**Hand-over after the visit to the axis builder**

They supply complete feed and lifting axes to a large packaging machine manufacturer, who reopens the price every year. They want a mid-priced motor whose cost can keep falling, not a premium one. What they need is a permanent magnet servo motor with a holding brake and a multiturn encoder, 12,000 a year.

What it must do:
- Give 5 N m at standstill, 15 N m at peak and 4,700 rpm, in a 40 °C hall with no fan.
- Run from their drive, which gives up to 600 V AC, 3.5 A lasting and 14 A peak.
- Hold 5 N m with the power off, and know its position over 4,096 turns after a power cut.
- Carry a belt pull of 500 N, halfway along the shaft end, for 15,000 hours at top speed.
- Turn smoothly at creeping speed, because some axes feed film.
- Keep out dust and water jets to IP65 with the plugs on.

What it must fit:
- Their plate has a bore for a 95 j6 spigot, 3 mm high, and four M8 threads on a 115 mm circle. The screws go in from the motor's side.
- Their pulley takes a 19 k6 x 40 shaft end with a 6 mm key and an M6 thread in its end.
- Motors stand in a row. With the cable outlets to the rear, each has 110 mm of width, 150 mm of height and 260 mm behind the plate, before the cable plugs. The limit on mass is 7.5 kg.
- Power and encoder plugs are both M23 x 1. Cable routes differ by machine, so the fitter must be able to aim each outlet over at least 200 degrees.

Their workshop changes encoders itself and won't accept cut leads.

We build electric motors. Our coil winders use a 2 mm needle, and final assembly is done by hand at benches.

**Design reasoning**

**1. Loads first**

The belt pulls 20 mm ahead of the mounting face. With bearing centres 20.2 and 185.5 mm behind it, the rear bearing takes 500 x 40.2 / 165.3 = 122 N and the front one 622 N. Torque is the harder demand: with no fan, 5 N m at standstill is a heat problem.

**2. The M8 heads shape the body**

On a 115 mm circle the screws sit 40.7 mm out in both directions. A round 98 mm body would clear their heads, but over an 88 mm stator it has a 5 mm wall, too thin for bolt holes. I take a 98 mm square with a channel in each corner. A 13 mm head clears the channel's root by 2.6 mm, and ears beside the channels carry four long M4 tie bolts.

**3. Twelve teeth, eight poles**

- The gap cylinder is 48 mm across and 90 mm long. 5 N m then asks for 5 / (2 x π x 0.024² x 0.09) = 15 kPa of shear, moderate for magnets of this grade.
- Coils spanning several slots would cross over the ends, lengthening the heads and needing insulation at each crossing. One coil per tooth keeps the board only 10.5 mm off the stack.
- Ten poles would give 8 % more torque per ampere, but raise the frequency at top speed from 313 to 392 Hz, and the eddy loss in 0.5 mm sheets by about half. Without a fan, eight poles win.
- Slot liners leave 2.4 mm between their lips, and the finished coils 2.3 mm, for the 2 mm needle.

**4. Turns matched to the drive**

Four coils of 68 turns in series make 272 a phase, in star. With an estimated gap field of 0.86 T, the winding gives about 109 V per 1,000 rpm, so 512 V at 4,700 rpm. That is √3 x 109 / 104.7 = 1.8 N m per ampere cold. Resistance is 272 x 0.22 m x 0.0175 / 0.353 mm² = 3 ohm a phase, so 3.1 A heats the cold winding with 86 W, and one at 140 °C with about 125 W.

**5. Smooth at a crawl**

Twelve teeth and eight poles cog 24 times a turn, every 15 degrees. Two magnet rows set 7.5 degrees apart cancel the main part of it. Slanting the stator slots would do the same, but straight extruded liners wouldn't fit them. A tab on each rotor sheet sits half the offset from a pole, so one stamping, turned over, makes the second row.

At top speed a 13.8 g magnet pulls outward with about 73 N, or 0.11 MPa on its glue. A glass bandage backs the glue up and leaves a 0.7 mm running gap.

**6. The rear bearing locates the rotor**

Brake and encoder both sit at the rear. If the front bearing located the shaft, aluminium would outgrow steel by about 0.1 mm before the brake, whose gap is 0.25 mm. So the rear 6202 is clamped on both rings, and the front 6005 slides against a wave spring of (3.9 - 2.2) x 52 = 88 N. A selected shim sets the brake's gap.

The 6005 is 47 mm outside and passes through the 49 mm stator bore; a 6205, at 52 mm, wouldn't. The whole rotor can therefore go in from behind with the rear shield already on it.

**7. Brake before the wall, encoder behind it**

Behind the rear bearing, the brake would shed dust beside the encoder's optics. I put it inside the housing, screwed to the shield's wall. With the shielded bearing and the screws in place, only the lead window stays open through that wall. The encoder sits last, under a cover with four screws. Its taper draws into the shaft, and a slender-legged steel plate stops its body from turning while following the shaft's run-out.

**8. Holding the stator when hot**

The stack is shrunk 0.1 mm into the housing, but aluminium eases that by 0.001 mm per kelvin. A hot motor could lose the grip. Potting resin therefore runs into four pockets in the bore to lock the stack. Its hold against 15 N m in a hot motor has yet to be worked out and tested.

**9. Outlets that turn**

Fixed outlets would mean a variant for each cable route. Each elbow turns 240 degrees on a hollow pin, between stops. A disc spring clamps it with 870 N, for an estimated 4 N m of friction, and earths it through bare metal. Pin and base are aluminium because a zinc pin would creep under that steady pull.

Eight power, earth, brake and sensor leads fill about half of the sleeve's 6.8 mm bore. A 60 mm loop beside the encoder lets the motor open with no lead cut, because the contacts unclip. The encoder's eight wires end in a plug.

**Making, at 12,000 a year**

- Die-cast A380, turned at the seats: front flange, rear shield, encoder cover, connector bases. They need draft and 0.4 mm of stock.
- Die-cast zinc: elbows and lids.
- Extruded: housing in 6063-T6; slot liners and wedges in PPSU. Each keeps one section along its length, apart from the housing's machining.
- Stamped: 180 stator and 180 rotor sheets in M400-50A, brass balancing rings, stainless torque plate.
- Moulded: end insulators and lead guard in PPS-GF40, TPE shaft cap, LDPE dust caps, silicone lead sleeves.
- Turned: C45 shaft, then ground; steel bearing clamp; brass connector sleeves.
- Other: cold-headed tie bolts, etched FR4 board, die-cut PET labels.
- Bought: brake, encoder, magnets, bearings, seals, springs, contacts and inserts.

**Assembly**

1. Weld the stator stack; fit insulators and liners; wind; add wedges, sensor, board and guard.
2. Heat the housing, lower the stator to its shoulder, and pot it.
3. Press rings and rotor packs on the shaft; glue and bandage the magnets; balance.
4. Fit front bearing, brake hub, shim and the prepared rear shield, and tighten the bearing nut. Check the brake's gap with a feeler gauge while it is still open.
5. Fit the flange with its spring, thread the stator's leads through the shield's window, guide the rotor in from the rear, and tighten the tie bolts.
6. Press in the shaft seal; fit earth terminal and encoder.
7. Thread the leads up through the swivels, clip in the contacts, and close lids and cover.

For an encoder change, the cover, the encoder's plug and seven screws come off, and two more screws free the steel plate for the new encoder. Two notches take a lever to lift the cover.

**Check against the brief**

- 5 N m at standstill: to be tested in 40 °C air. It needs 2.8 A cold and about 3.1 A hot, inside 3.5 A. The shells may reach 90 to 115 °C, so users need a guard or a warning, for which the housing carries a label.
- 15 N m peak: to be tested; estimated at 12.4 A of the drive's 14 A, with the iron saturating.
- 4,700 rpm: to be tested. 512 V leaves 88 V for the winding's own drop, so torque at top speed is limited.
- Holding 5 N m: not safely met. The brake is rated at just 5 N m, with no reserve. Rear bearing play of up to 0.17 mm also reaches its gap, so that is set with the shaft pushed rearward. Some of their axes lift, and a slipping brake would drop the load, so before release a stronger one must go in and be tested to hold more than 5 N m when hot and worn. The leads run close beside the present one, so housing and shield must be redrawn to make room, within the 24 mm of length and 0.8 kg still free. The model still has the 5 N m brake and the housing and shield drawn for it.
- 4,096 turns: met, as the bought encoder is absolute over that number.
- 500 N for 15,000 h: met for fatigue, (11,200 / 622)³ million turns or about 20,000 h. Grease life at these temperatures is to be tested.
- Smoothness: to be tested.
- IP65: to be tested. O-rings close the housing joints, cover and connectors; the shaft lip runs at 6.2 m/s.
- Plate interface and M23 x 1 threads: met, with a 95 j6 spigot 3 mm high and four 9 mm holes on 115 mm. Pulley: length, key and M6 thread are met, k6 not quite. The shaft end is toleranced 0 to +0.015 mm, and its lower limit must rise to +0.002 mm. The contact pattern must still be matched to their plugs.
- Room: met with the present brake, at 98 of 110 mm wide, 136 of 150 mm high and 236 of 260 mm long with dust caps on.
- Mass: met with the present brake. The budget is 6.25 kg; the pieces add up to about 6.7 kg, over that but under the limit of 7.5 kg.
- Aiming over 200 degrees: met for one outlet at a time, with 240. At 33 mm apart the elbows foul when swung inward, so one must first be turned aside. The buyer must still say whether any route needs both inward; if so, the outlets must move apart.
- Encoder change with no lead cut: met. The taper has no key, so the commutation angle must be stored again.
- Price: not costed. Before release the pieces need quotes at 12,000 a year, and a list of where cost can still fall.

design.py (build123d, millimetres) builds the pieces and their assembly, and ends with product, the parts list, where each made piece names the folder of its shop programs. Its other words: bodies: what moves as one, the first standing still; joins: how the copies of a body hold; joints: a tree, each at 0 in the pose drawn; after: joints that move first; holds_by: the pair that keeps a setting, or hand, or load; stops: copies that meet at the end of a range; cables: drawn only; order: each copy with the way it comes from, and how far; show: about six seconds of the product at work; stands: false if it is held, hung or bolted down; mounted: what a wall, door or bench holds; part_of: the larger machine; in_place: wound, tied or threaded where it sits; yearly: how many are made in a year; spec: the ratings, loads, sizes and flows of such a product; drives: what moves each axis; tolerances: datums, sizes and fits that matter, by piece. Part 1 of 3:

FILE: design.py
import functools
import math

from build123d import *


# Permanent magnet servo motor, 5 N m, with holding brake and multiturn encoder.
# Round pieces are built along z, with y upward; stations are counted rearward from the mounting face.

# Frame
FRAME = 98
CROWN_R = 145
CHANNEL, CHANNEL_R, EAR_R = 31, 11, 1.5  # corner channels, for the mounting screws
TIE_X, TIE_Y, TIE_HOLE = 42, 26.5, 4.6
TIES = [(sx * TIE_X, sy * TIE_Y) for sx, sy in ((1, 1), (-1, 1), (-1, -1), (1, -1))]
STOCK = 0.4  # on cast faces that are machined
LEAD_IN = 0.5
REGISTER_L, REGISTER_PLAY = 7, 0.03  # spigots between the shells
RING_CORD, RING_GROOVE_W, RING_GROOVE_DEPTH, RING_GROOVE_AT = 2, 2.65, 1.6, 2  # their O-rings
PITCH = {2.5: 0.45, 3: 0.5, 4: 0.7, 6: 1}
FINE_PITCH, THREAD_RELIEF, THREAD_DEPTH = 1, 1.6, 0.65  # of nuts and rings

# Front flange
FLANGE_T, FLANGE_CORNER = 9, 8
SPIGOT_D, SPIGOT_H = 95, 3  # IEC 60072 FF115, j6
MOUNT_CIRCLE, MOUNT_HOLE = 115, 9  # IEC 60072 FF115, for M8
RECESS_D, RECESS_FLOOR, FLANGE_WALL = 85, 9, 3.5
HUB_D, HUB_FACE, HUB_STEP_D, HUB_STEP = 46.5, 3, 54, 7.5
RIBS, RIB_W, RIB_TOP = 8, 3.5, 5
DATE_D, DATE_R, DATE_ANGLE = 11, 32.5, 67.5  # pad of the die's date insert
SEAL_BORE, SEAL_D, SEAL_W, SEAL_FLOOR = 25, 40, 7, 10.5  # DIN 3760
FLANGE_THROAT, WAVE_SEAT, FLANGE_HUB_END = 34, 12, 27
TIE_GRIP = 6  # thread in the flange
POCKET_R, POCKET_W, POCKET_DEPTH, POCKET_DRAFT = 46.4, 2.8, 6.5, 3.5  # they core the plate out under the housing
POCKETS = [(-18, 16), (18, 16), (59, 42), (121, 42)]  # middle and span
EAR_CORE_D = 3

# Housing
HOUSING_END = 174
HOUSING_L = HOUSING_END - FLANGE_T
STATOR_SEAT_D, FRONT_REGISTER_D = 88, 87
ANCHORS, ANCHOR_D, ANCHOR_DEPTH, ANCHOR_W, ANCHOR_AT = 4, 25, 1.5, 5, 133  # pockets in the bore, where the potting locks the stator
PLATE_L, PLATE_W, PLATE_R, PLATE_AT = 74, 30.5, 3, 56  # rating plate
PLATE_MARGIN, PLATE_RECESS = 1.25, 1.1
LABEL_T, WARNING_AT, SERVICE_AT = 0.25, 118.5, 157.5
WARNING_LABEL, SERVICE_LABEL = (46, PLATE_W, PLATE_R), (19, 45, 0.5)  # length, width, corner

# Rear shield, from its joint with the housing
SHIELD_PLATE, SHIELD_L, SHIELD_D, SHIELD_DRAFT = 5, 48, 87.2, 0.75
COVER_CIRCLE, COVER_RIB_W = 90, 9.5
RIB_CORE_D, RIB_CORE_L, COVER_SCREW_L = 5.4, 20, 30  # the screw ribs are cored
SHIELD_POCKETS = [(45, 4, 9), (65, 12, 5), (-45, 4, 9)]  # in the joint face: middle, span, depth
PAD_W, PAD_TOP, PAD_END, KEEL_W = 61.2, 46, 31.5, 30
WALL_FRONT, WALL_REAR, CHAMBER_D = 0.5, 4.5, 78.4  # bearing wall
PILOT_PLAY, PILOT_H = 0.05, 1.5  # a recess centres the brake
REAR_SEAT_FLOOR, REAR_HUB_D, REAR_HUB_END, REAR_THROAT = 17, 43, 20, 29
WINDOW_IN, WINDOW_OUT, WINDOW_ANGLE, WINDOW_SPAN = 28.5, 37.3, 120, 36  # for the leads
WALL_RIBS, WALL_RIB_W, WALL_RIB_TOP = (0, 60, 180, 240, 300), 3, 12
TORQUE_BOSS_D, TORQUE_R, TORQUE_TOP = 7.5, 30, 25
EARTH_BOSS_D, EARTH_AT, EARTH_TOP, EARTH_ANGLE = 8.5, (-26.5, -15.5), 20, 65  # faced and left bare
TERMINAL_T, TERMINAL_L, TERMINAL_BARREL, WASHER_T = 0.75, 11, 3.3, 0.5  # its ring terminal, between two serrated washers
COVER_REGISTER_D, CABLE_HOLE = 81, 18.5
PRY_W, PRY_DEPTH, PRY_REACH = 8, 1.2, 1.6  # notches above and below, to lever the cover off

# Encoder cover
COVER_FLANGE, COVER_H, COVER_D, COVER_EDGE = 4, 11, 82, 4
COVER_WALL, COVER_ROOM_D, COVER_PLAY = 2.5, 74.4, 0.1

# Bearings: bore, outside, width, outside of the inner ring, ball, balls
FRONT_BEARING = (25, 47, 12, 32, 6.35, 10)  # 6005
REAR_BEARING = (15, 35, 11, 21.4, 6, 8)  # 6202
WAVE_OD, WAVE_ID, WAVE_T, WAVE_H, WAVE_PRESS = 46.6, 39.2, 0.6, 2.2, 0.2  # 3.9 high when free, 52 N/mm; it stands this far into seat and bearing
FRONT_BEARING_AT = WAVE_SEAT + WAVE_H
REAR_BEARING_AT = HOUSING_END + REAR_SEAT_FLOOR - REAR_BEARING[2]
# The rear bearing locates the rotor: a threaded ring clamps its outer ring, and a nut its inner ring
CLAMP_D, CLAMP_BORE, CLAMP_L, CLAMP_CIRCLE, CLAMP_HOLE, CLAMP_PROUD = 38, 26, 5.2, 31.4, 2.5, 0.3
NUT_THREAD, NUT_D, NUT_FACE_D, NUT_L, NUT_SLOT = 15, 25, 21, 5, (4, 2)  # DIN 981 KM 2
SHIM_D, SHIM_T = 21, 0.5  # DIN 988, before the inner ring; picked in steps of 0.1 from the measured rotor and shield, it sets the brake's gap

# Stator, 12 teeth with a coil each
SHEET, SHEETS, STACK_AT = 0.5, 180, 38
STACK_L = SHEET * SHEETS
STACK_END = STACK_AT + STACK_L
SHRINK_FIT, STATOR_BORE = 0.1, 49
TEETH, TOOTH_W, SLOT_IN, SLOT_OUT, SLOT_MOUTH, SLOT_R = 12, 6, 25.9, 39, 2.6, 0.75
TOOTH_PITCH = 360 / TEETH
FIRST_TOOTH = 90
WELD_ANGLES, WELD_NOTCH_R, WELD_NOTCH_D = (60, 150, 240, 330), 44.5, 3
LINER_T, LINER_PAST, LINER_LIP = 0.5, 2.5, 2.7  # the lips cover the tooth tips, and the winding needle passes between them
WEDGE_T, WEDGE_LAP, WEDGE_WEB, WEDGE_PAST, WEDGE_PLAY = 0.5, 1.9, 0.8, 9, 0.15  # its web parts the two phases of a slot, out to the top of their heads
INSULATOR_D, INSULATOR_BORE, INSULATOR_T, INSULATOR_H = 85, 49.4, 3, 10.5
INNER_LIP, OUTER_LIP = (1.1, 9, 8), (1.6, 14, INSULATOR_H)  # thickness, width, height
COIL_IN, COIL_OUT, NEEDLE_GAP = 26.9, 38.2, 1.2
COIL_TURNS, WIRE_D = 68, 0.67  # IEC 60317, grade 2; the winding for 109 V per 1,000 rpm
COIL_END_R, COIL_END_SIDE, COIL_END_D = 32.5, 4, 0.8  # the two wire ends of a coil
BOARD_D, BOARD_BORE, BOARD_T, COIL_END_HOLE = 84, 50.4, 1.6, 1
LEAD_PAD_R, LEAD_ANGLES, LEAD_HOLE = 38.6, (83, 104, 143), 1.5
SENSOR_D, SENSOR_L, SENSOR_NOTCH_R, SENSOR_NOTCH_D = 3, 13, 41, 6  # a bead of 1.6 in a double sleeve, which stands against one coil's head
SENSOR_R = COIL_OUT + SENSOR_D / 2
BOARD_AT = STACK_END + INSULATOR_H
POTTING_BORE, POTTING_FRONT, POTTING_REAR, POTTING_HUB_R, POTTING_STEP = 49.2, 26.5, 142.5, 29, 2  # resin covers both heads and the board
PHASE_LEAD, EARTH_LEAD, BRAKE_LEAD, SENSOR_LEAD, ENCODER_LEAD = 1.9, 1.8, 1.4, 1.3, 0.8  # over the insulation
GUARD_R, GUARD_WALL, GUARD_H, GUARD_ANGLE, GUARD_SPAN = 34, 1.1, 13, 113, 78  # it keeps the leads off the brake's armature

# Rotor, 8 poles in two rows
POLES, ROW_SKEW, CORE_D, CORE_BORE, CORE_FIT = 8, 7.5, 40, 25, 0.04
POLE_RIB_W, POLE_RIB_H = 1.2, 0.7
TAB_W, TAB_R, TAB_PLAY, GROOVE_FLOOR = 4.4, 11, 0.1, 10.75  # a tab of each sheet runs in a groove of the shaft
CORE_HOLE_CIRCLE, CORE_HOLE = 32, 3.5  # under the poles, where little flux runs
PEGS, PEG_R, PEG_D, PEG_H, PEG_FIT = 4, 17.6, 2, 0.25, 0.015  # half-sheared pegs, by which the die joins the sheets of a row into a pack
ROTOR_D, MAGNET_EDGE, MAGNET_SPAN, GLUE_LINE, BANDAGE_T = 47, 1.3, 41, 0.05, 0.3
MAGNET_L = 44.7  # each row lies against its balancing ring, and ends short of the other pack's ribs
BALANCE_T, BALANCE_CIRCLE, BALANCE_HOLE = 3, 36, 3.5

# Shaft
END_D, END_L = 19, 40  # DIN 748, k6
KEY_W, KEY_L, KEY_DEPTH, KEY_AT = 6, 32, 3.5, -20  # DIN 6885 A 6 x 6 x 32
KEY_FIT = 0.03  # P9
KEY_ANGLE = 55
CENTRE_THREAD = 16  # DIN 332 M6
SHOULDER_D, SHOULDER_L = 24, 2
SEAT_FIT = 0.01  # k5 under the bearings
RELIEF_L, RELIEF_DEPTH, RELIEF_R, RELIEF_ANGLE = 2, 0.2, 0.4, 15  # run-out of the grinding wheel
COLLAR_D, SPACER_D, BRAKE_SEAT_D, BRAKE_FIT, NECK_D = 30, 24, 20, 0.04, 19
SHAFT_END = 196.5
TAPER_D, TAPER_L, TAPER, TAPER_THREAD = 9, 8.5, 1 / 3, 15.5  # for the encoder
CENTRE_SINK_D, TAPER_SINK_D = 8.5, 10.2  # centres of 60 degrees at both ends

# Brake and encoder, bought
BRAKE_D, BRAKE_L, BRAKE_BORE, BRAKE_GAP, BRAKE_CIRCLE, BRAKE_ANGLE = 66, 23, 31, 0.25, 54, 30
BRAKE_HUB_AT, BRAKE_HUB_L, BRAKE_HUB_D, BRAKE_KEY_L, ARMATURE_T = 142, 18, 29, 14, 3.5
BRAKE_BACK = HOUSING_END + WALL_FRONT
ENCODER_D, ENCODER_L, ENCODER_PAD, ENCODER_SHAFT_D, ENCODER_CIRCLE = 36.5, 28, 1.5, 12, 27
ENCODER_SCREW_L, ENCODER_SCREW_AT = 40, SHAFT_END + 25.5
SOCKET_AT, PLUG, PLUG_PITCH = (21.5, 0, 8), (4, 8, 11), 1.25
# The torque plate is a stiff ring with two pairs of slender legs at right angles: it follows the shaft's run-out with 90 N/mm, and holds against turning with 470 N m/rad
TORQUE_T, TORQUE_RING_D, TORQUE_RING_BORE, TORQUE_LEG_W = 0.38, 49.5, 35, 1.4
INNER_LEG_AT, OUTER_LEG_AT, TORQUE_LUG_AT, TORQUE_LUG_W, INNER_EYE_D, OUTER_EYE_D = 11.5, 26.5, 6, 6, 5.4, 6.4
ENCODER_AT = HOUSING_END + TORQUE_TOP + TORQUE_T

# Connectors, size M23
CONNECTOR_AT, CONNECTOR_SIDE, POWER_ANGLE, SWIVEL_RANGE = 192, 16.5, -15, 240
BASE_W, BASE_T, BASE_PITCH, BASE_SEAT, BASE_NECK_D, BASE_H = 26.5, 7, 20.6, 6, 23, 10
TUBE_D, TUBE_PLAY, TUBE_BORE, TUBE_L, JOURNAL_L = 15, 0.05, 8, 9.4, 4.4  # hollow swivel pin
TUBE_GROOVE_AT, TUBE_GROOVE_W, TUBE_GROOVE_DEPTH, SWIVEL_RING_BORE = 1.5, 2, 1.17, 12.5  # its O-ring
SWIVEL_THREAD, SWIVEL_NUT_D, SWIVEL_NUT_L, SWIVEL_NUT_SLOT = 12, 16, 3, (2, 1.2)
# The nut squeezes a disc spring by 0.3: 870 N clamp the elbow on the base's bare neck, which holds it with about 4 N m and earths it
DISC_D, DISC_BORE, DISC_T, DISC_CONE, DISC_SQUEEZE = 18, 12.2, 0.8, 0.4, 0.3
STOP_IN, STOP_OUT, STOP_DEPTH, STOP_LUG, STOP_PLAY, STOP_DRAFT = 8, 10.3, 2.5, 50, 0.2, 3  # swivel stop
BASE_BORE, TUBE_TAPER = 15.6, 0.6
LINING_WALL, LINING_BARB, SKIRT_D, SKIRT_L = 0.6, 0.35, 14.6, 16  # a sleeve keeps the leads off the cast edges
SMALL_CORD, BASE_RING_BORE, BASE_RING_DEPTH = 1.5, 19.5, 1.15  # O-ring under the base
ELBOW_D, ELBOW_H, BARREL_Z, ELBOW_DRAFT = 27, 29.5, 17, 1.2
# along the barrel: x, width, bottom, top, and how square the lower and upper corners are
BARREL_ROWS = [(0, 26.4, 0.4, 30, 0.95, 1), (8, 26.4, 0.4, 30, 0.95, 0.95), (16, 26.2, 0.4, 29.9, 0.9, 0.74), (20.5, 25.8, 1.4, 29.8, 0.74, 0.62),
               (24, 25.4, 4.3, 29.7, 0.552, 0.552)]
BARREL_END = BARREL_ROWS[-1][0]
CHEEK_FROM, CHEEK_TO, CHEEK_W, CHEEK_LOW, CHEEK_HIGH = -8, 5.5, 28.4, 2, 24
RIDGE_END, RIDGE_W, RIDGE_H = 20.5, 2.4, 0.4  # the pointed ridge on the barrel
ELBOW_FLOOR, ELBOW_ROOM_D, PASSAGE_D, PASSAGE_TOP, BORING_STOCK = 5, 19.4, 17, 6.8, 0.25
BELLY_AT, BELLY_L, BELLY_W, BELLY_DEPTH = 13.9, 3.8, 15, 5  # a pocket cores the barrel out from below
LID_T, LID_END, LID_SEAT, LID_SCREW, LID_RIB_D = 2.25, 13.5, 1, (-6, 10.8), 6.2
SCOOP_R, SCOOP_ANGLE, SCOOP_W, SCOOP_DEPTH = 10.2, 26, 6, 0.7  # two scoops in the lid's nose
LID_FACE = ELBOW_H - LID_T
GLAND_D, GLAND_L, LID_PLUG_D, LID_PLUG_L, LID_RING_BORE = 20.6, 2.4, 18.2, 3, 18  # the lid seats on metal; its O-ring seals radially and doesn't bend it
SLEEVE_D, SLEEVE_FIT, SLEEVE_SEAT_L, SLEEVE_L = 21.5, 0.04, 8.5, 24.5
SLEEVE_AT = BARREL_END - SLEEVE_SEAT_L
COUPLING_D, COUPLING_PITCH, COUPLING_L = 23, 1, 11  # M23 x 1
THROAT_FROM, THROAT_TO, SLEEVE_THROAT, SLEEVE_MOUTH = 2, 7, 16.5, 19.5
# The contact inserts go in from the front and latch behind the sleeve's throat
INSERT_D, INSERT_FIT, INSERT_CORE_D, INSERT_REAR, INSERT_L = 18, 0.04, 16.4, 0.4, 13
LATCH_T, LATCH_SPAN, LATCH_BARB, LATCH_ROOM = 0.8, 16, 0.45, (1.6, 3.4)
INSERT_KEYWAY_W, INSERT_KEYWAY_R, INSERT_KEY_PLAY, INSERT_KEY_ANGLE = 2, 9.5, 0.2, 90  # a rib of the insert lies in a keyway of the sleeve, so that the plug can't turn it
POWER_PIN, SIGNAL_PIN, PIN_SUNK = (3, 2), (1.8, 1), 5  # barrel and tip; the crimps end deep in their chambers
PIN_OUT, EARTH_PIN_OUT = 7.5, 10  # earth makes first and breaks last
# Each power contact stands in a well of its own, the phases 3.5 under the face: 9 mm of air from a phase to any other live contact, 6 to the earth pin and the shell (IEC 60664-1, 630 V)
WELL_L, POWER_WELL, SIGNAL_WELL = 11, 4.2, 2.8
PHASE_R, PHASE_STEP, CONTROL_R, CONTROL_STEP, PIN_CIRCLE = 5.2, 60, 6, 36, 10
DUST_L, DUST_D, DUST_FLARE_D, DUST_RIM_D, DUST_RIM, DUST_WALL = 18, 25.2, 26.4, 28.4, 3, 1.5
DUST_LUGS, DUST_LUG_SPAN, DUST_CATCH = 3, 30, 0.3

# Shaft cap
CAP_L, CAP_WALL, CAP_MOUTH, CAP_EDGE = 39.5, 1.4, -3, 4


# ---------------------------------------------------------------- sketches and features in common

def polar(radius, angle):
    return radius * math.cos(math.radians(angle)), radius * math.sin(math.radians(angle))


def turned(x, y, angle):
    c, s = polar(1, angle)
    return x * c - y * s, x * s + y * c


def lean(depth, angle):
    return depth * math.tan(math.radians(angle))


def outline(corners, plane=Plane.XY):
    """A face through corners (x, y) or (x, y, radius)."""
    with BuildSketch(plane) as face:
        with BuildLine():
            Polyline(*[corner[:2] for corner in corners], close=True)
        make_face()
        for x, y, *radius in corners:
            if radius:
                fillet(face.vertices().sort_by_distance((x, y, 0))[0], radius[0])
    return face.sketch


def section(corners):
    """Half a section (r, z), to revolve about z."""
    return outline(corners, Plane.XZ)


def band(inner, outer, low, high):
    return section([(inner, low), (outer, low), (outer, high), (inner, high)])


def sector(inner, outer, middle, span, z, corner=0):
    with BuildSketch(Plane.XY.offset(z)) as face:
        with BuildLine():
            ends = [CenterArc((0, 0), radius, middle - span / 2, span) for radius in (inner, outer)]
            for at in (0, 1):
                Line(ends[0] @ at, ends[1] @ at)
        make_face()
        if corner:
            fillet(face.vertices(), corner)
    return face.sketch


def pocket_core(middle, span, z, depth):
    """A curved blade of the die, which cores a joint face out from z."""
    with BuildPart() as core:
        for level, inset in ((z, 0), (z + depth, lean(abs(depth), POCKET_DRAFT))):
            with BuildSketch(Plane.XY.offset(level)):
                with BuildLine():
                    path = CenterArc((0, 0), POCKET_R, middle - span / 2, span)
                SlotArc(path, POCKET_W - 2 * inset)
        loft(ruled=True)
        fillet(core.edges().filter_by_position(Axis.Z, z + depth - 0.01, z + depth + 0.01), 0.6)
    return core.part


def rib_section(width, floor, top, radius):
    """A cast rib with draft, a rounded top and blended roots, across x = radius."""
    foot, up = width / 2 + lean(abs(top - floor), 3), math.copysign(1, top - floor)
    side = [(width / 2, top, 1), (foot, floor + 0.2 * up, 1), (foot + 1.5, floor - 0.4 * up)]
    return outline([(-y, *rest) for y, *rest in side[::-1]] + side, Plane.YZ.offset(radius))


def tap_depths(d, grip):
    """Thread and core hole for a screw that goes grip deep."""
    return grip + 1.5 * PITCH[d], grip + 3 * PITCH[d]


@functools.cache
def tapped_hole(d, grip):
    """What tap and flat-bottomed drill take away, downward from z = 0."""
    thread, core = tap_depths(d, grip)
    r = (d - PITCH[d]) / 2
    with BuildPart() as hole:
        revolve(section([(0, 0), (d / 2, 0), (d / 2, -thread), (r, -thread), (r, -core), (0, -core)]), Axis.Z)
    return hole.part


def register(d, face, way, play=REGISTER_PLAY):
    """A spigot for a bore of d, from its shoulder to its end."""
    r, end = (d - play) / 2, face + way * REGISTER_L
    return [(r, face), (r, end - way * LEAD_IN), (r - LEAD_IN, end)]


def ring_groove(d, face, way):
    """The O-ring groove in such a spigot: floor radius, and both flanks."""
    return d / 2 - RING_GROOVE_DEPTH, *sorted((face + way * RING_GROOVE_AT, face + way * (RING_GROOVE_AT + RING_GROOVE_W)))


def groove_cut(d, face, way):
    floor, low, high = ring_groove(d, face, way)
    return band(floor, d / 2 + 1, low, high)


def frame_outline(z=0, inset=0):
    """Four crowned faces with a channel at each corner."""
    with BuildSketch(Plane.XY.offset(z)) as frame:
        Rectangle(FRAME + 2, FRAME + 2)
        for angle in range(0, 360, 90):
            with PolarLocations(CROWN_R - FRAME / 2, 1, angle):
                Circle(CROWN_R - inset, mode=Mode.INTERSECT)
        with GridLocations(2 * CHANNEL + FRAME / 2, 2 * CHANNEL + FRAME / 2, 2, 2):
            RectangleRounded(FRAME / 2 + 2 * inset, FRAME / 2 + 2 * inset, CHANNEL_R + inset, mode=Mode.SUBTRACT)
        fillet([v for v in frame.vertices() if max(abs(v.X), abs(v.Y)) > CHANNEL + CHANNEL_R + 1], EAR_R - inset)
    return frame.sketch


# ---------------------------------------------------------------- front flange

FLANGE_REACH = MOUNT_CIRCLE / 2 + 12
FLANGE_REGISTER_END = FLANGE_T + REGISTER_L
FLANGE_FRONT_CUT = [(RECESS_D / 2 - 1, -SPIGOT_H), (SPIGOT_D / 2 - LEAD_IN, -SPIGOT_H), (SPIGOT_D / 2, LEAD_IN - SPIGOT_H), (SPIGOT_D / 2, 0), (FLANGE_REACH, 0)]
FLANGE_SEAL_CUT = [(SEAL_D / 2 + 0.3, HUB_FACE), (SEAL_D / 2, HUB_FACE + 0.8), (SEAL_D / 2, SEAL_FLOOR), (FLANGE_THROAT / 2 - 1, SEAL_FLOOR)]
FLANGE_REAR_CUT = [(FLANGE_REACH, FLANGE_T), *register(FRONT_REGISTER_D, FLANGE_T, 1)]
FLANGE_SEAT_CUT = [(FRONT_BEARING[1] / 2 + LEAD_IN, FLANGE_HUB_END), (FRONT_BEARING[1] / 2, FLANGE_HUB_END - LEAD_IN),
                   (FRONT_BEARING[1] / 2, WAVE_SEAT), (FLANGE_THROAT / 2 - 1, WAVE_SEAT)]
FLANGE_PARTING = FLANGE_T + STOCK


@functools.cache
def flange_casting():
    back = RECESS_FLOOR + FLANGE_WALL
    seal, seat, spigot, rear = SEAL_D / 2 - STOCK, FRONT_BEARING[1] / 2 - STOCK, SPIGOT_D / 2 + STOCK, FRONT_REGISTER_D / 2 + STOCK
    with BuildPart() as casting:
        with BuildSketch(Plane.XY.offset(FLANGE_PARTING)):
            RectangleRounded(FRAME, FRAME, FLANGE_CORNER)
        extrude(amount=-(FLANGE_T + 2 * STOCK), taper=1.5)
        Cylinder(RECESS_D / 2 + 0.6, 3 * FLANGE_T, mode=Mode.SUBTRACT)
        revolve(section([
            (FLANGE_THROAT / 2, WAVE_SEAT - STOCK), (FLANGE_THROAT / 2 + 0.1, SEAL_FLOOR - STOCK), (seal - 0.4, SEAL_FLOOR - STOCK, 0.8), (seal, HUB_FACE),
            (HUB_D / 2, HUB_FACE, 0.6), (HUB_D / 2 + 0.4, HUB_STEP, 0.8), (HUB_STEP_D / 2, HUB_STEP, 0.8), (HUB_STEP_D / 2 + 1, RECESS_FLOOR, 0.8),
            (RECESS_D / 2 - 3.5, RECESS_FLOOR, 1.5), (RECESS_D / 2 - 0.6, RECESS_FLOOR - 2.5, 1.5), (RECESS_D / 2, -SPIGOT_H - STOCK),
            (spigot, -SPIGOT_H - STOCK), (spigot + 0.2, -STOCK), (spigot + 0.2, FLANGE_PARTING), (rear + 0.2, FLANGE_PARTING), (rear, FLANGE_REGISTER_END),
            (rear - 4.4, FLANGE_REGISTER_END), (rear - 4.7, back, 1.5), (HUB_STEP_D / 2 + 1, back, 1.5), (HUB_STEP_D / 2 + 0.2, FLANGE_HUB_END),
            (seat, FLANGE_HUB_END), (seat - 0.7, WAVE_SEAT - STOCK + 2 * STOCK, 0.8), (FLANGE_THROAT / 2, WAVE_SEAT + STOCK)]), Axis.Z)
        with Locations((0, 0, -STOCK)), PolarLocations(MOUNT_CIRCLE / 2, 4, 45):
            Cone(MOUNT_HOLE / 2 - 0.3, MOUNT_HOLE / 2 - 0.85, FLANGE_T + 2 * STOCK, align=(Align.CENTER, Align.CENTER, Align.MIN), mode=Mode.SUBTRACT)
        for half in (0, 180):
            for middle, span in POCKETS:
                add(pocket_core(half + middle, span, FLANGE_PARTING, -POCKET_DEPTH), mode=Mode.SUBTRACT)
        with Locations(*[(x, y, FLANGE_PARTING) for x, y in TIES]):
            Cone(EAR_CORE_D / 2 - 0.25, EAR_CORE_D / 2, POCKET_DEPTH, align=(Align.CENTER, Align.CENTER, Align.MAX), mode=Mode.SUBTRACT)
        rib = rib_section(RIB_W, RECESS_FLOOR, RIB_TOP, HUB_D / 2 - 1)
        for k in range(RIBS):
            extrude(rib.rotate(Axis.Z, k * 360 / RIBS), amount=(RECESS_D - HUB_D) / 2 + 1.2, dir=(*polar(1, k * 360 / RIBS), 0))
        with BuildSketch(Plane.XY.offset(RECESS_FLOOR)):
            with Locations(polar(DATE_R + 0.8, DATE_ANGLE)):
                Circle(DATE_D / 2 - 0.5)
        extrude(amount=-0.3, taper=20)
    return casting.part


def make_front_flange():
    with BuildPart() as flange:
        add(flange_casting())
        revolve(section([*FLANGE_FRONT_CUT, (FLANGE_REACH, -SPIGOT_H - 1), (RECESS_D / 2 - 1, -SPIGOT_H - 1)]), Axis.Z, mode=Mode.SUBTRACT)
        revolve(section([*FLANGE_SEAL_CUT, (FLANGE_THROAT / 2 - 1, HUB_FACE)]), Axis.Z, mode=Mode.SUBTRACT)
        revolve(section([*FLANGE_REAR_CUT, (FLANGE_REACH, FLANGE_REGISTER_END)]), Axis.Z, mode=Mode.SUBTRACT)
        revolve(groove_cut(FRONT_REGISTER_D, FLANGE_T, 1), Axis.Z, mode=Mode.SUBTRACT)
        revolve(section([*FLANGE_SEAT_CUT, (FLANGE_THROAT / 2 - 1, FLANGE_HUB_END)]), Axis.Z, mode=Mode.SUBTRACT)
        with Locations(Plane.XY.rotated((180, 0, 0))), PolarLocations(MOUNT_CIRCLE / 2, 4, 45):
            CounterSinkHole(MOUNT_HOLE / 2, MOUNT_HOLE / 2 + LEAD_IN, counter_sink_angle=90)
        with Locations(*[(x, y, FLANGE_T) for x, y in TIES]):
            add(tapped_hole(4, TIE_GRIP), mode=Mode.SUBTRACT)
    return flange.part


# ---------------------------------------------------------------- housing

HOUSING_VOIDS = TIES + [(y, x) for x, y in TIES]  # all eight ears are hollow
HOUSING_SHOULDER = STACK_AT - FLANGE_T
HOUSING_LEAD_IN = 0.8
ANCHOR_R = (STATOR_SEAT_D - ANCHOR_D) / 2 + ANCHOR_DEPTH


def make_housing():
    front, seat, lead = FRONT_REGISTER_D / 2, STATOR_SEAT_D / 2, HOUSING_LEAD_IN
    with BuildPart() as housing:
        with BuildSketch():
            add(frame_outline())
            with Locations(*HOUSING_VOIDS):
                Circle(TIE_HOLE / 2, mode=Mode.SUBTRACT)
        extrude(amount=HOUSING_L)
        revolve(section([(0, 0), (front + lead, 0), (front, lead), (front, HOUSING_SHOULDER), (seat, HOUSING_SHOULDER),
                         (seat, HOUSING_L - lead), (seat + lead, HOUSING_L), (0, HOUSING_L)]), Axis.Z, mode=Mode.SUBTRACT)
        with BuildSketch(Plane.YZ.offset(PLATE_RECESS - FRAME / 2)):
            with Locations((0, PLATE_AT - FLANGE_T)):
                RectangleRounded(PLATE_W + 2 * PLATE_MARGIN, PLATE_L + 2 * PLATE_MARGIN, PLATE_R + PLATE_MARGIN)
        extrude(amount=-2 * PLATE_RECESS, mode=Mode.SUBTRACT)
        with BuildSketch(Plane.XY.offset(ANCHOR_AT - FLANGE_T)):
            with PolarLocations(ANCHOR_R, ANCHORS):
                Circle(ANCHOR_D / 2)
        extrude(amount=ANCHOR_W, mode=Mode.SUBTRACT)
    return housing.part


def make_rating_plate():
    with BuildPart() as plate:
        with BuildSketch():
            RectangleRounded(PLATE_L, PLATE_W, PLATE_R)
        extrude(amount=LABEL_T)
    return plate.part


def crowned_label(length, width, corner):
    """It follows the housing's crown."""
    with BuildPart() as label:
        with BuildSketch(Plane.YZ):
            with Locations((0, -CROWN_R)):
                Circle(CROWN_R + LABEL_T)
                Circle(CROWN_R, mode=Mode.SUBTRACT)
        extrude(amount=length, both=True)
        with BuildSketch():
            RectangleRounded(length, width, corner)
        extrude(amount=3, both=True, mode=Mode.INTERSECT)
    return label.part


def make_warning_label():
    return crowned_label(*WARNING_LABEL)


def make_service_label():
    return crowned_label(*SERVICE_LABEL)


TIE_L = HOUSING_END + SHIELD_PLATE - FLANGE_T + TIE_GRIP
TIE_SHANK, TIE_THREAD_L = 3.55, 14  # the shank has the rolled thread's pitch diameter
TIE_HEAD, TIE_SOCKET = (7, 4), (3, 2.2)  # as ISO 4762 M4


def make_tie_bolt():
    head_d, head_h = TIE_HEAD
    with BuildPart() as bolt:
        revolve(section([(0, -TIE_L), (1.6, -TIE_L), (2, 0.4 - TIE_L), (2, TIE_THREAD_L - TIE_L), (TIE_SHANK / 2, TIE_THREAD_L - TIE_L),
                         (TIE_SHANK / 2, 0, 0.2), (head_d / 2, 0, 0.2), (head_d / 2, head_h, 0.4), (0, head_h)]), Axis.Z)
        with BuildSketch(Plane.XY.offset(head_h)):
            RegularPolygon(TIE_SOCKET[0] / 2, 6, major_radius=False)
        extrude(amount=-TIE_SOCKET[1], mode=Mode.SUBTRACT)
    return bolt.part


# ---------------------------------------------------------------- rear shield and encoder cover

SHIELD_REACH = 60
SHIELD_TAPER = lean(SHIELD_L, SHIELD_DRAFT)
PAD_AT = CONNECTOR_AT - HOUSING_END
PAD_FRONT = PAD_AT - BASE_W / 2 - 0.3
BASE_SCREWS = [(sx * BASE_PITCH / 2, sy * BASE_PITCH / 2) for sx, sy in ((1, 1), (-1, 1), (-1, -1), (1, -1))]
PAD_SCREWS = [(side * CONNECTOR_SIDE + a, PAD_AT + b) for side in (-1, 1) for a, b in BASE_SCREWS]
COVER_SCREWS = [polar(COVER_CIRCLE / 2, 45 + 90 * k) for k in range(4)]
COVER_GRIP = COVER_SCREW_L - COVER_FLANGE - RIB_CORE_L
BRAKE_SCREWS = [polar(BRAKE_CIRCLE / 2, BRAKE_ANGLE + 120 * k) for k in range(3)]
TORQUE_SCREWS = [(TORQUE_R, 0), (-TORQUE_R, 0)]
BOSSES = [*[(at, TORQUE_BOSS_D, TORQUE_TOP) for at in TORQUE_SCREWS], (EARTH_AT, EARTH_BOSS_D, EARTH_TOP)]
M3_L, M4_L, EARTH_SCREW_L, TORQUE_SCREW_L, LID_SCREW_L = 10, 10, 8, 5, 6
TORQUE_GRIP = TORQUE_SCREW_L - TORQUE_T
EARTH_GRIP = EARTH_SCREW_L - TERMINAL_T - 2 * WASHER_T
SEAT_MOUTH = REAR_SEAT_FLOOR - REAR_BEARING[2] + CLAMP_PROUD
CLAMP_CORE, CLAMP_RELIEF_D = CLAMP_D - 1.08 * FINE_PITCH, CLAMP_D + 0.2
PILOT_FACE = WALL_FRONT - PILOT_H
SHIELD_FRONT_CUT = [(SHIELD_REACH, 0), *register(STATOR_SEAT_D, 0, -1)]
PILOT_R = (BRAKE_D + PILOT_PLAY) / 2
SHIELD_SEAT_CUT = [(PILOT_R + 0.4, PILOT_FACE), (PILOT_R, PILOT_FACE + 0.4), (PILOT_R, WALL_FRONT), (CLAMP_D / 2, WALL_FRONT), (CLAMP_CORE / 2, WALL_FRONT + LEAD_IN),
                   (CLAMP_CORE / 2, SEAT_MOUTH), (REAR_BEARING[1] / 2 + 0.3, SEAT_MOUTH), (REAR_BEARING[1] / 2, SEAT_MOUTH + LEAD_IN),
                   (REAR_BEARING[1] / 2, REAR_SEAT_FLOOR), (REAR_THROAT / 2 - 1, REAR_SEAT_FLOOR)]
SHIELD_REAR_CUT = [(COVER_REGISTER_D / 2 + LEAD_IN, SHIELD_L), (COVER_REGISTER_D / 2, SHIELD_L - LEAD_IN),
                   (COVER_REGISTER_D / 2, SHIELD_L - REGISTER_L - 1), (CHAMBER_D / 2, SHIELD_L - REGISTER_L - 1)]


def shield_outline(z, inset=0):
    """The round body with its four screw ribs and the keel behind the connector pad."""
    with BuildSketch(Plane.XY.offset(z)) as body:
        with PolarLocations(0, 1, 45):
            Circle(SHIELD_D / 2 - inset)
        for angle in (45, 135):
            SlotCenterToCenter(COVER_CIRCLE, COVER_RIB_W - 2 * inset, rotation=angle)
        Rectangle(KEEL_W - 2 * inset, PAD_TOP + 0.2 - inset, align=(Align.CENTER, Align.MIN))
        roots = [v for v in body.vertices() if abs(math.hypot(v.X, v.Y) - SHIELD_D / 2 + inset) < 0.01]
        fillet(roots, 1 + inset)
        fillet(body.vertices().group_by(Axis.Y)[-1], 2.2 - inset)
    return body.sketch


def cable_core(side):
    """The slide's pin under a connector."""
    with BuildPart() as core:
        with Locations(Plane((side * CONNECTOR_SIDE, PAD_TOP + 2, PAD_AT), z_dir=(0, 1, 0))):
            Cone(CABLE_HOLE / 2 - 0.8, CABLE_HOLE / 2, 22, align=(Align.CENTER, Align.CENTER, Align.MAX))
    return core.part


@functools.cache
def shield_casting():
    spigot, seat, end = STATOR_SEAT_D / 2 + STOCK, REAR_BEARING[1] / 2 - STOCK, SHIELD_L + STOCK
    chamber, front, mouth = CHAMBER_D / 2, WALL_FRONT - STOCK, CLAMP_CORE / 2 - STOCK
    with BuildPart() as casting:
        loft([frame_outline(-STOCK), frame_outline(SHIELD_PLATE, lean(SHIELD_PLATE, 2.3))], ruled=True)
        loft([shield_outline(-STOCK), shield_outline(end, SHIELD_TAPER)], ruled=True)
        with BuildSketch(Plane.XY.offset(SHIELD_PLATE - 1)):
            with Locations((0, PAD_TOP + 1.6 * STOCK)):
                RectangleRounded(PAD_W, 18, 1, align=(Align.CENTER, Align.MAX))
        extrude(amount=PAD_END - SHIELD_PLATE + 1, taper=SHIELD_DRAFT)
        revolve(section([(0, -REGISTER_L), (spigot, -REGISTER_L), (spigot + 0.2, -STOCK), (0, -STOCK)]), Axis.Z)
        # the brake's side of the wall, with the bearing seat
        revolve(section([(0, -REGISTER_L), (chamber + 1, -REGISTER_L), (chamber + 0.6, PILOT_FACE, 1.2), (PILOT_R - STOCK, PILOT_FACE),
                         (PILOT_R - STOCK - 0.3, front), (mouth, front), (mouth - 0.4, SEAT_MOUTH - STOCK), (seat, SEAT_MOUTH - STOCK), (seat - 0.7, REAR_SEAT_FLOOR - STOCK, 0.8),
                         (REAR_THROAT / 2 + 0.2, REAR_SEAT_FLOOR - STOCK), (REAR_THROAT / 2, REAR_HUB_END), (0, REAR_HUB_END)]), Axis.Z, mode=Mode.SUBTRACT)
        # the encoder's chamber
        revolve(section([(0, REAR_HUB_END), (REAR_HUB_D / 2, REAR_HUB_END, 1.5), (REAR_HUB_D / 2 + 0.7, WALL_REAR, 1.5), (chamber, WALL_REAR, 1.5),
                         (COVER_REGISTER_D / 2 - STOCK, end), (0, end)]), Axis.Z, mode=Mode.SUBTRACT)
        rib = rib_section(WALL_RIB_W, WALL_REAR, WALL_RIB_TOP, REAR_HUB_D / 2 - 1)
        for angle in WALL_RIBS:
            extrude(rib.rotate(Axis.Z, angle), amount=chamber - REAR_HUB_D / 2 + 2, dir=(*polar(1, angle), 0))
        for (x, y), d, top in BOSSES:
            with Locations((x, y, top + STOCK)):
                Cone(d / 2 + lean(top - WALL_REAR + 1, 2), d / 2, top - WALL_REAR + 1, align=(Align.CENTER, Align.CENTER, Align.MAX))
        extrude(sector(WINDOW_IN, WINDOW_OUT, WINDOW_ANGLE, WINDOW_SPAN, WALL_REAR, 2), amount=WALL_REAR - PILOT_FACE, dir=(0, 0, -1), taper=3, mode=Mode.SUBTRACT)
        for side in (-1, 1):
            add(cable_core(side), mode=Mode.SUBTRACT)
        with Locations(*[(x, y, end) for x, y in COVER_SCREWS]):
            Cone(RIB_CORE_D / 2 - 0.6, RIB_CORE_D / 2, RIB_CORE_L + STOCK, align=(Align.CENTER, Align.CENTER, Align.MAX), mode=Mode.SUBTRACT)
        for middle, span, depth in SHIELD_POCKETS:
            for angle in (middle, 180 - middle):
                add(pocket_core(angle, span, -STOCK, depth), mode=Mode.SUBTRACT)
        with BuildSketch(Plane.XY.offset(end)):
            with Locations((0, PAD_TOP - SHIELD_TAPER + PRY_REACH), (0, SHIELD_TAPER - SHIELD_D / 2 - PRY_REACH)):
                RectangleRounded(PRY_W, 4 * PRY_REACH, 1)
        extrude(amount=-PRY_DEPTH - STOCK, taper=8, mode=Mode.SUBTRACT)
    return casting.part


def make_rear_shield():
    with BuildPart() as shield:
        add(shield_casting())
        revolve(section([*SHIELD_FRONT_CUT, (SHIELD_REACH, -REGISTER_L)]), Axis.Z, mode=Mode.SUBTRACT)
        revolve(groove_cut(STATOR_SEAT_D, 0, -1), Axis.Z, mode=Mode.SUBTRACT)
        revolve(section([*SHIELD_SEAT_CUT, (REAR_THROAT / 2 - 1, PILOT_FACE)]), Axis.Z, mode=Mode.SUBTRACT)
        revolve(band(REAR_THROAT / 2, CLAMP_D / 2, WALL_FRONT, SEAT_MOUTH), Axis.Z, mode=Mode.SUBTRACT)  # M38 x 1
        revolve(band(REAR_THROAT / 2, CLAMP_RELIEF_D / 2, SEAT_MOUTH - THREAD_RELIEF, SEAT_MOUTH), Axis.Z, mode=Mode.SUBTRACT)
        for (x, y), d, top in BOSSES:
            with Locations((x, y, top)):
                Cylinder(d / 2 + 1, 1, align=(Align.CENTER, Align.CENTER, Align.MIN), mode=Mode.SUBTRACT)
        revolve(section([(SHIELD_REACH, SHIELD_L), *SHIELD_REAR_CUT, (CHAMBER_D / 2, SHIELD_L + 1), (SHIELD_REACH, SHIELD_L + 1)]), Axis.Z, mode=Mode.SUBTRACT)
        with Locations((0, PAD_TOP, PAD_FRONT)):  # the connectors' face
            Box(FRAME, 10, SHIELD_L, align=(Align.CENTER, Align.MIN, Align.MIN), mode=Mode.SUBTRACT)
        with Locations(*[(x, y, SHIELD_PLATE) for x, y in TIES], *[(x, y, WALL_REAR) for x, y in BRAKE_SCREWS]):
            Hole(4.5 / 2, SHIELD_PLATE)
        with Locations(*[Plane((x, PAD_TOP, z), z_dir=(0, 1, 0)) for x, z in PAD_SCREWS]):
            add(tapped_hole(3, M3_L - BASE_SEAT), mode=Mode.SUBTRACT)
        with Locations(*[(x, y, SHIELD_L - RIB_CORE_L) for x, y in COVER_SCREWS]):
            add(tapped_hole(3, COVER_GRIP), mode=Mode.SUBTRACT)
        with Locations(*[(x, y, TORQUE_TOP) for x, y in TORQUE_SCREWS]):
            add(tapped_hole(3, TORQUE_GRIP), mode=Mode.SUBTRACT)
        with Locations((*EARTH_AT, EARTH_TOP)):
            add(tapped_hole(4, EARTH_GRIP), mode=Mode.SUBTRACT)
    return shield.part


CLAMP_OUTSIDE = [(CLAMP_D / 2 - THREAD_DEPTH, CLAMP_L), (CLAMP_D / 2, CLAMP_L - THREAD_DEPTH), (CLAMP_D / 2, THREAD_DEPTH), (CLAMP_D / 2 - THREAD_DEPTH, 0)]
CLAMP_HOLES = [(side * CLAMP_CIRCLE / 2, 0) for side in (-1, 1)]


def make_bearing_clamp():
    """A ring with an M38 x 1 thread, the same both ways round, and two holes for a pin spanner."""
    with BuildPart() as clamp:
        revolve(section([*CLAMP_OUTSIDE, (CLAMP_BORE / 2, 0), (CLAMP_BORE / 2, CLAMP_L)]), Axis.Z)
        with Locations(*CLAMP_HOLES):
            Hole(CLAMP_HOLE / 2)
    return clamp.part


COVER_REACH = 52
COVER_CUT = [(COVER_REACH, 0), *register(COVER_REGISTER_D, 0, -1, COVER_PLAY)]


@functools.cache
def cover_casting():
    spigot, room = COVER_REGISTER_D / 2 + STOCK, COVER_ROOM_D / 2
    with BuildPart() as casting:
        loft([shield_outline(-STOCK, SHIELD_TAPER), shield_outline(COVER_FLANGE, SHIELD_TAPER + 0.2)], ruled=True)
        revolve(section([(0, -REGISTER_L), (spigot, -REGISTER_L), (spigot + 0.2, -STOCK), (COVER_D / 2, 0), (COVER_D / 2, COVER_FLANGE),
                         (COVER_D / 2 - 0.4, COVER_H, COVER_EDGE), (0, COVER_H)]), Axis.Z)
        revolve(section([(0, -REGISTER_L), (room + 0.8, -REGISTER_L), (room, COVER_H - COVER_WALL, 1.5), (0, COVER_H - COVER_WALL)]), Axis.Z, mode=Mode.SUBTRACT)
        with Locations(*[(x, y, -STOCK) for x, y in COVER_SCREWS]):
            Cone(1.7, 2, COVER_FLANGE + STOCK, align=(Align.CENTER, Align.CENTER, Align.MIN), mode=Mode.SUBTRACT)
    return casting.part


def make_encoder_cover():
    with BuildPart() as cover:
        add(cover_casting())
        revolve(section([*COVER_CUT, (COVER_REACH, -REGISTER_L)]), Axis.Z, mode=Mode.SUBTRACT)
        revolve(groove_cut(COVER_REGISTER_D, 0, -1), Axis.Z, mode=Mode.SUBTRACT)
    return cover.part


# ---------------------------------------------------------------- stator

HALF_PITCH = TOOTH_PITCH / 2


def slot_side(inset=0):
    """From the slot's apex along its floor and one tooth's flank; the slot lies on +x."""
    flank = -TOOTH_W / 2 - inset
    return [((SLOT_OUT - inset) / polar(1, HALF_PITCH)[0], 0, SLOT_R - inset), (*turned(SLOT_OUT - inset, flank, HALF_PITCH), SLOT_R - inset),
            (*turned(SLOT_IN + inset, flank, HALF_PITCH), SLOT_R - inset)]


def both_sides(side):
    return [(x, -y, *radius) for x, y, *radius in side[:0:-1]] + side


def slot_corners():
    c, s = polar(1, HALF_PITCH)
    return both_sides([*slot_side(), ((SLOT_IN - SLOT_MOUTH / 2 * s) / c, SLOT_MOUTH / 2), (STATOR_BORE / 2 - 1.5, SLOT_MOUTH / 2)])


def make_stator_lamination():
    """Its teeth lie on the axes."""
    with BuildPart() as lamination:
        with BuildSketch():
            Circle((STATOR_SEAT_D + SHRINK_FIT) / 2)
            Circle(STATOR_BORE / 2, mode=Mode.SUBTRACT)
            with PolarLocations(0, TEETH, HALF_PITCH):
                add(outline(slot_corners()), mode=Mode.SUBTRACT)
            with Locations(*[polar(WELD_NOTCH_R, angle) for angle in WELD_ANGLES]):
                Circle(WELD_NOTCH_D / 2, mode=Mode.SUBTRACT)
        extrude(amount=SHEET)
    return lamination.part


@functools.cache
def make_end_insulator():
    with BuildPart() as insulator:
        with BuildSketch():
            Circle(INSULATOR_D / 2)
            Circle(INSULATOR_BORE / 2, mode=Mode.SUBTRACT)
            with PolarLocations(0, TEETH, HALF_PITCH):
                add(outline(slot_corners()), mode=Mode.SUBTRACT)
        extrude(amount=INSULATOR_T)
        thick, wide, high = INNER_LIP  # lips keep the winding heads in
        with BuildSketch(Plane.XY.offset(INSULATOR_T)):
            with PolarLocations(SLOT_IN - thick / 2, TEETH):
                Rectangle(thick, wide)
        extrude(amount=high - INSULATOR_T, taper=0.7)
        thick, wide, high = OUTER_LIP  # the gap in any outer lip takes the sensor
        with BuildSketch(Plane.XY.offset(INSULATOR_T)):
            with PolarLocations(SLOT_OUT + thick / 2 + 0.1, TEETH):
                Rectangle(thick, wide)
                Rectangle(thick, SENSOR_D + 0.1, mode=Mode.SUBTRACT)
        extrude(amount=high - INSULATOR_T, taper=0.7)
    return insulator.part


def liner_side(inset):
    return [*slot_side(inset), turned(SLOT_IN + inset, -TOOTH_W / 2 - LINER_LIP, HALF_PITCH)]


def make_slot_liner():
    with BuildPart() as liner:
        extrude(outline(both_sides(liner_side(0)) + both_sides(liner_side(LINER_T))[::-1]), amount=STACK_L + 2 * LINER_PAST, dir=(0, 0, 1))
    return liner.part


@functools.cache
def make_slot_wedge():
    """A T section: its head laps both lips of the liner and shuts the slot, its web stands between the two coils."""
    c, s = polar(1, HALF_PITCH)
    under, over, tip = SLOT_IN + LINER_T, SLOT_IN + LINER_T + WEDGE_T, -TOOTH_W / 2 - LINER_LIP + WEDGE_LAP
    end = (SLOT_OUT - LINER_T - WEDGE_WEB / 2 * s) / c - WEDGE_PLAY
    side = [(under / c, 0), turned(under, tip, HALF_PITCH), turned(over, tip, HALF_PITCH), ((over - WEDGE_WEB / 2 * s) / c, WEDGE_WEB / 2), (end, WEDGE_WEB / 2)]
    with BuildPart() as wedge:
        extrude(outline(both_sides(side)), amount=STACK_L + 2 * WEDGE_PAST, dir=(0, 0, 1))
    return wedge.part


@functools.cache
def make_coil():
    """The turns round the tooth on +x, with both wire ends standing up for the board."""
    window_w, window_l = TOOTH_W + 2 * LINER_T, STACK_L + 2 * INSULATOR_T
    with BuildPart() as coil:
        for radius in (COIL_IN, COIL_OUT):
            build = lean(radius, HALF_PITCH) - NEEDLE_GAP - window_w / 2
            with BuildSketch(Plane.YZ.offset(radius)):
                with Locations((0, STACK_L / 2)):
                    RectangleRounded(window_w + 2 * build, window_l + 2 * build, build + LINER_T)
        loft()
        with BuildSketch(Plane.YZ):
            with Locations((0, STACK_L / 2)):
                RectangleRounded(window_w, window_l, LINER_T)
        extrude(amount=SLOT_OUT, mode=Mode.SUBTRACT)
        with BuildSketch(Plane.XY.offset(STACK_L + INSULATOR_T + 1)):
            with Locations((COIL_END_R, -COIL_END_SIDE), (COIL_END_R, COIL_END_SIDE)):
                Circle(COIL_END_D / 2)
        extrude(amount=INSULATOR_H - INSULATOR_T + BOARD_T)
    return coil.part


TOOTH_ANGLES = [FIRST_TOOTH + TOOTH_PITCH * k for k in range(TEETH)]
COIL_ENDS = [[turned(COIL_END_R, side * COIL_END_SIDE, angle) for side in (-1, 1)] for angle in TOOTH_ANGLES]
SLOT_ANGLES = [angle + HALF_PITCH for angle in TOOTH_ANGLES]
LEAD_PADS = [polar(LEAD_PAD_R, angle) for angle in LEAD_ANGLES]
SENSOR_ANGLE, SENSOR_AT = TOOTH_ANGLES[1], STACK_END + INSULATOR_T

def make_connection_board():
    with BuildPart() as board:
        with BuildSketch():
            Circle(BOARD_D / 2)
            Circle(BOARD_BORE / 2, mode=Mode.SUBTRACT)
            for places, d in (([end for ends in COIL_ENDS for end in ends], COIL_END_HOLE), (LEAD_PADS, LEAD_HOLE), ([polar(SENSOR_NOTCH_R, SENSOR_ANGLE)], SENSOR_NOTCH_D)):
                with Locations(*places):
                    Circle(d / 2, mode=Mode.SUBTRACT)
        extrude(amount=BOARD_T)
    return board.part


def make_lead_guard():
    """It stands on the board; the toes of its two ribs reach over the board's rim."""
    rim, draft = BOARD_D / 2 + 0.15, lean(GUARD_H, 0.6)
    with BuildPart() as guard:
        wall = section([(GUARD_R, 0), (GUARD_R + GUARD_WALL, 0), (GUARD_R + GUARD_WALL - draft, GUARD_H), (GUARD_R + draft, GUARD_H)])
        revolve(wall.rotate(Axis.Z, -GUARD_SPAN / 2), Axis.Z, GUARD_SPAN)
        with BuildSketch():
            with PolarLocations(GUARD_R - 0.1, 2, -GUARD_SPAN / 2, 2 * GUARD_SPAN):
                Rectangle(rim + 1.3 - GUARD_R, GUARD_WALL + 0.3, align=(Align.MIN, Align.CENTER))
        extrude(amount=GUARD_H - 0.2, taper=0.6)
        with BuildSketch():
            with PolarLocations(rim, 2, -GUARD_SPAN / 2, 2 * GUARD_SPAN):
                Rectangle(1.2, GUARD_WALL + 0.3, align=(Align.MIN, Align.CENTER))
        extrude(amount=-BOARD_T)
    return guard.part


def make_temperature_sensor():
    with BuildPart() as sensor:
        revolve(section([(0, 0), (SENSOR_D / 2, 0, 0.6), (SENSOR_D / 2, SENSOR_L), (0, SENSOR_L)]), Axis.Z)
    return sensor.part


def leave_winding_free(insulator_place):
    """Takes insulator, coils and wedges out of the potting that is being built."""
    with Locations(insulator_place):
        add(make_end_insulator(), mode=Mode.SUBTRACT)
    with Locations((0, 0, STACK_AT)), PolarLocations(0, TEETH):
        add(make_coil(), mode=Mode.SUBTRACT)
    with Locations((0, 0, STACK_AT - WEDGE_PAST)), PolarLocations(0, TEETH, HALF_PITCH):
        add(make_slot_wedge(), mode=Mode.SUBTRACT)


def make_front_potting():
    """Resin, cast round a mandrel in the housing, where it lies."""
    bore, rim, wall, plate = POTTING_BORE / 2, INSULATOR_D / 2, FRONT_REGISTER_D / 2, STACK_AT - INSULATOR_T
    step = POTTING_FRONT + POTTING_STEP
    with BuildPart() as resin:
        revolve(section([(bore, step), (POTTING_HUB_R, step), (POTTING_HUB_R + POTTING_STEP, POTTING_FRONT), (wall, POTTING_FRONT), (wall, STACK_AT),
                         (rim, STACK_AT), (rim, plate), (bore, plate)]), Axis.Z)
        leave_winding_free(Location((0, 0, STACK_AT), (180, 0, 0)))
    return resin.part


def make_rear_potting():
    """It covers the board, and runs into the housing's pockets: as it grows more than aluminium, it holds the stator tightest when heat eases the shrink fit."""
    bore, rim, wall, plate = POTTING_BORE / 2, INSULATOR_D / 2, STATOR_SEAT_D / 2, STACK_END + INSULATOR_T
    with BuildPart() as resin:
        with BuildSketch(Plane.XY.offset(ANCHOR_AT)):
            with PolarLocations(ANCHOR_R, ANCHORS):
                Circle(ANCHOR_D / 2)
            Circle(rim, mode=Mode.SUBTRACT)
        extrude(amount=ANCHOR_W)
        revolve(section([(bore, plate), (rim, plate), (rim, STACK_END), (wall, STACK_END), (wall, POTTING_REAR), (bore, POTTING_REAR)]), Axis.Z)
        leave_winding_free(Location((0, 0, STACK_END)))
        with BuildSketch(Plane.XY.offset(BOARD_AT)):
            Circle(BOARD_D / 2)
            Circle(BOARD_BORE / 2, mode=Mode.SUBTRACT)
            with Locations(polar(SENSOR_NOTCH_R, SENSOR_ANGLE)):
                Circle(SENSOR_NOTCH_D / 2, mode=Mode.SUBTRACT)
        extrude(amount=BOARD_T, mode=Mode.SUBTRACT)
        with Locations(Location((0, 0, BOARD_AT + BOARD_T), GUARD_ANGLE)):
            add(make_lead_guard(), mode=Mode.SUBTRACT)
        with Locations((*polar(SENSOR_R + 0.02, SENSOR_ANGLE), POTTING_REAR)):
            Hole(SENSOR_D / 2 + 0.04, POTTING_REAR - SENSOR_AT)
        with Locations(*[(x, y, POTTING_REAR) for x, y in LEAD_PADS]):
            Hole(PHASE_LEAD / 2 + 0.05, POTTING_REAR - BOARD_AT - BOARD_T)
    return resin.part


# ---------------------------------------------------------------- rotor

FRONT_COLLAR = FRONT_BEARING_AT + FRONT_BEARING[2]
CORE_FROM, CORE_TO = STACK_AT - BALANCE_T, STACK_END + BALANCE_T + 1
REAR_SHOULDER, NUT_AT = REAR_BEARING_AT - SHIM_T, REAR_BEARING_AT + REAR_BEARING[2]
NUT_RELIEF = (NUT_AT - 0.6, NUT_AT - 0.6 + THREAD_RELIEF)
KEYWAYS = [(KEY_AT, KEY_L, END_D), (BRAKE_HUB_AT + BRAKE_HUB_L / 2, BRAKE_KEY_L, BRAKE_SEAT_D)]  # middle, length, diameter there
GROOVE_FROM, GROOVE_TO = CORE_FROM + 0.5, BRAKE_HUB_AT + 3
SHAFT_SLOTS = [*[(middle, length, KEY_W - KEY_FIT, d / 2 - KEY_DEPTH, d / 2) for middle, length, d in KEYWAYS],  # middle, length, width, floor, top
               ((GROOVE_FROM + GROOVE_TO) / 2, GROOVE_TO - GROOVE_FROM, TAB_W + TAB_PLAY, GROOVE_FLOOR, CORE_BORE / 2)]


def ramp(start, radius, length, stock):
    """A chamfer from start up to a ground seat; it runs on through the stock that the grinder takes."""
    r, z = start
    return [start, (radius + stock, z + length * (radius + stock - r) / (radius - r))]


def relief(radius, shoulder, way, stock):
    """The undercut where a ground seat, running along way, ends at a shoulder."""
    start, slope = shoulder - way * RELIEF_L, way / lean(1, RELIEF_ANGLE)
    return [(radius + stock, start - stock * slope), (radius - RELIEF_DEPTH, start + RELIEF_DEPTH * slope), (radius - RELIEF_DEPTH, shoulder, RELIEF_R)]


def shoulder_edge(d, z, way):
    return [(d / 2 - 0.3, z), (d / 2, z + way * 0.3)]


def shaft_front(stock=0):
    """From the output end to the collar."""
    end, seat = END_D / 2, (FRONT_BEARING[0] + SEAT_FIT) / 2
    return [*ramp((end - 1, -END_L), end, 1, stock), *relief(end, 0, 1, stock), *shoulder_edge(SHOULDER_D, 0, 1),
            *ramp((SHOULDER_D / 2, SHOULDER_L), seat, 1, stock), *relief(seat, FRONT_COLLAR, 1, stock), *shoulder_edge(COLLAR_D, FRONT_COLLAR, 1)]


def shaft_rear(stock=0):
    """From the encoder's end to the collar."""
    seat, brake, core = (REAR_BEARING[0] + SEAT_FIT) / 2, (BRAKE_SEAT_D + BRAKE_FIT) / 2, (CORE_BORE + CORE_FIT) / 2
    return [(NUT_THREAD / 2 - THREAD_DEPTH, SHAFT_END), (NUT_THREAD / 2, SHAFT_END - THREAD_DEPTH), (NUT_THREAD / 2, NUT_RELIEF[1]), (seat + stock, NUT_RELIEF[0]),
            *relief(seat, REAR_SHOULDER, -1, stock), *shoulder_edge(NECK_D, REAR_SHOULDER, -1),
            *ramp((NECK_D / 2, BRAKE_HUB_AT + BRAKE_HUB_L + 1.5), brake, -1.5, stock), *relief(brake, BRAKE_HUB_AT, -1, stock), *shoulder_edge(SPACER_D, BRAKE_HUB_AT, -1),
            *ramp((SPACER_D / 2, CORE_TO + 1.5), core, -1.5, stock), (core + stock, CORE_FROM), *shoulder_edge(COLLAR_D, CORE_FROM, -1)]


TAPER_CUT = [(TAPER_D / 2, SHAFT_END), ((TAPER_D - TAPER * TAPER_L) / 2, SHAFT_END - TAPER_L)]


def make_shaft():
    with BuildPart() as shaft:
        revolve(section([(0, -END_L), *shaft_front(), *shaft_rear()[::-1], *TAPER_CUT, (0, SHAFT_END - TAPER_L)]), Axis.Z)
        revolve(band(NUT_THREAD / 2 - THREAD_DEPTH, NECK_D / 2, *NUT_RELIEF), Axis.Z, mode=Mode.SUBTRACT)
        with Locations((0, 0, SHAFT_END)):
            add(tapped_hole(4, TAPER_THREAD), mode=Mode.SUBTRACT)
            CounterSinkHole(2, TAPER_SINK_D / 2, TAPER_L, counter_sink_angle=60)
        with Locations(Plane((0, 0, -END_L), z_dir=(0, 0, -1))):
            add(tapped_hole(6, CENTRE_THREAD), mode=Mode.SUBTRACT)
            CounterSinkHole(2.5, CENTRE_SINK_D / 2, 5, counter_sink_angle=60)
        for middle, length, width, floor, _ in SHAFT_SLOTS:
            with BuildSketch(Plane((0, floor, middle), x_dir=(0, 0, 1), z_dir=(0, 1, 0))):
                SlotOverall(length, width)
            extrude(amount=KEY_W, mode=Mode.SUBTRACT)
    return shaft.part


def core_bore():
    with BuildSketch() as bore:
        Circle(CORE_BORE / 2)
        with PolarLocations(TAB_R, 1, ROW_SKEW / 2):
            RectangleRounded(TAB_W, TAB_W, 0.3, align=(Align.MIN, Align.CENTER), mode=Mode.SUBTRACT)
    return bore.sketch
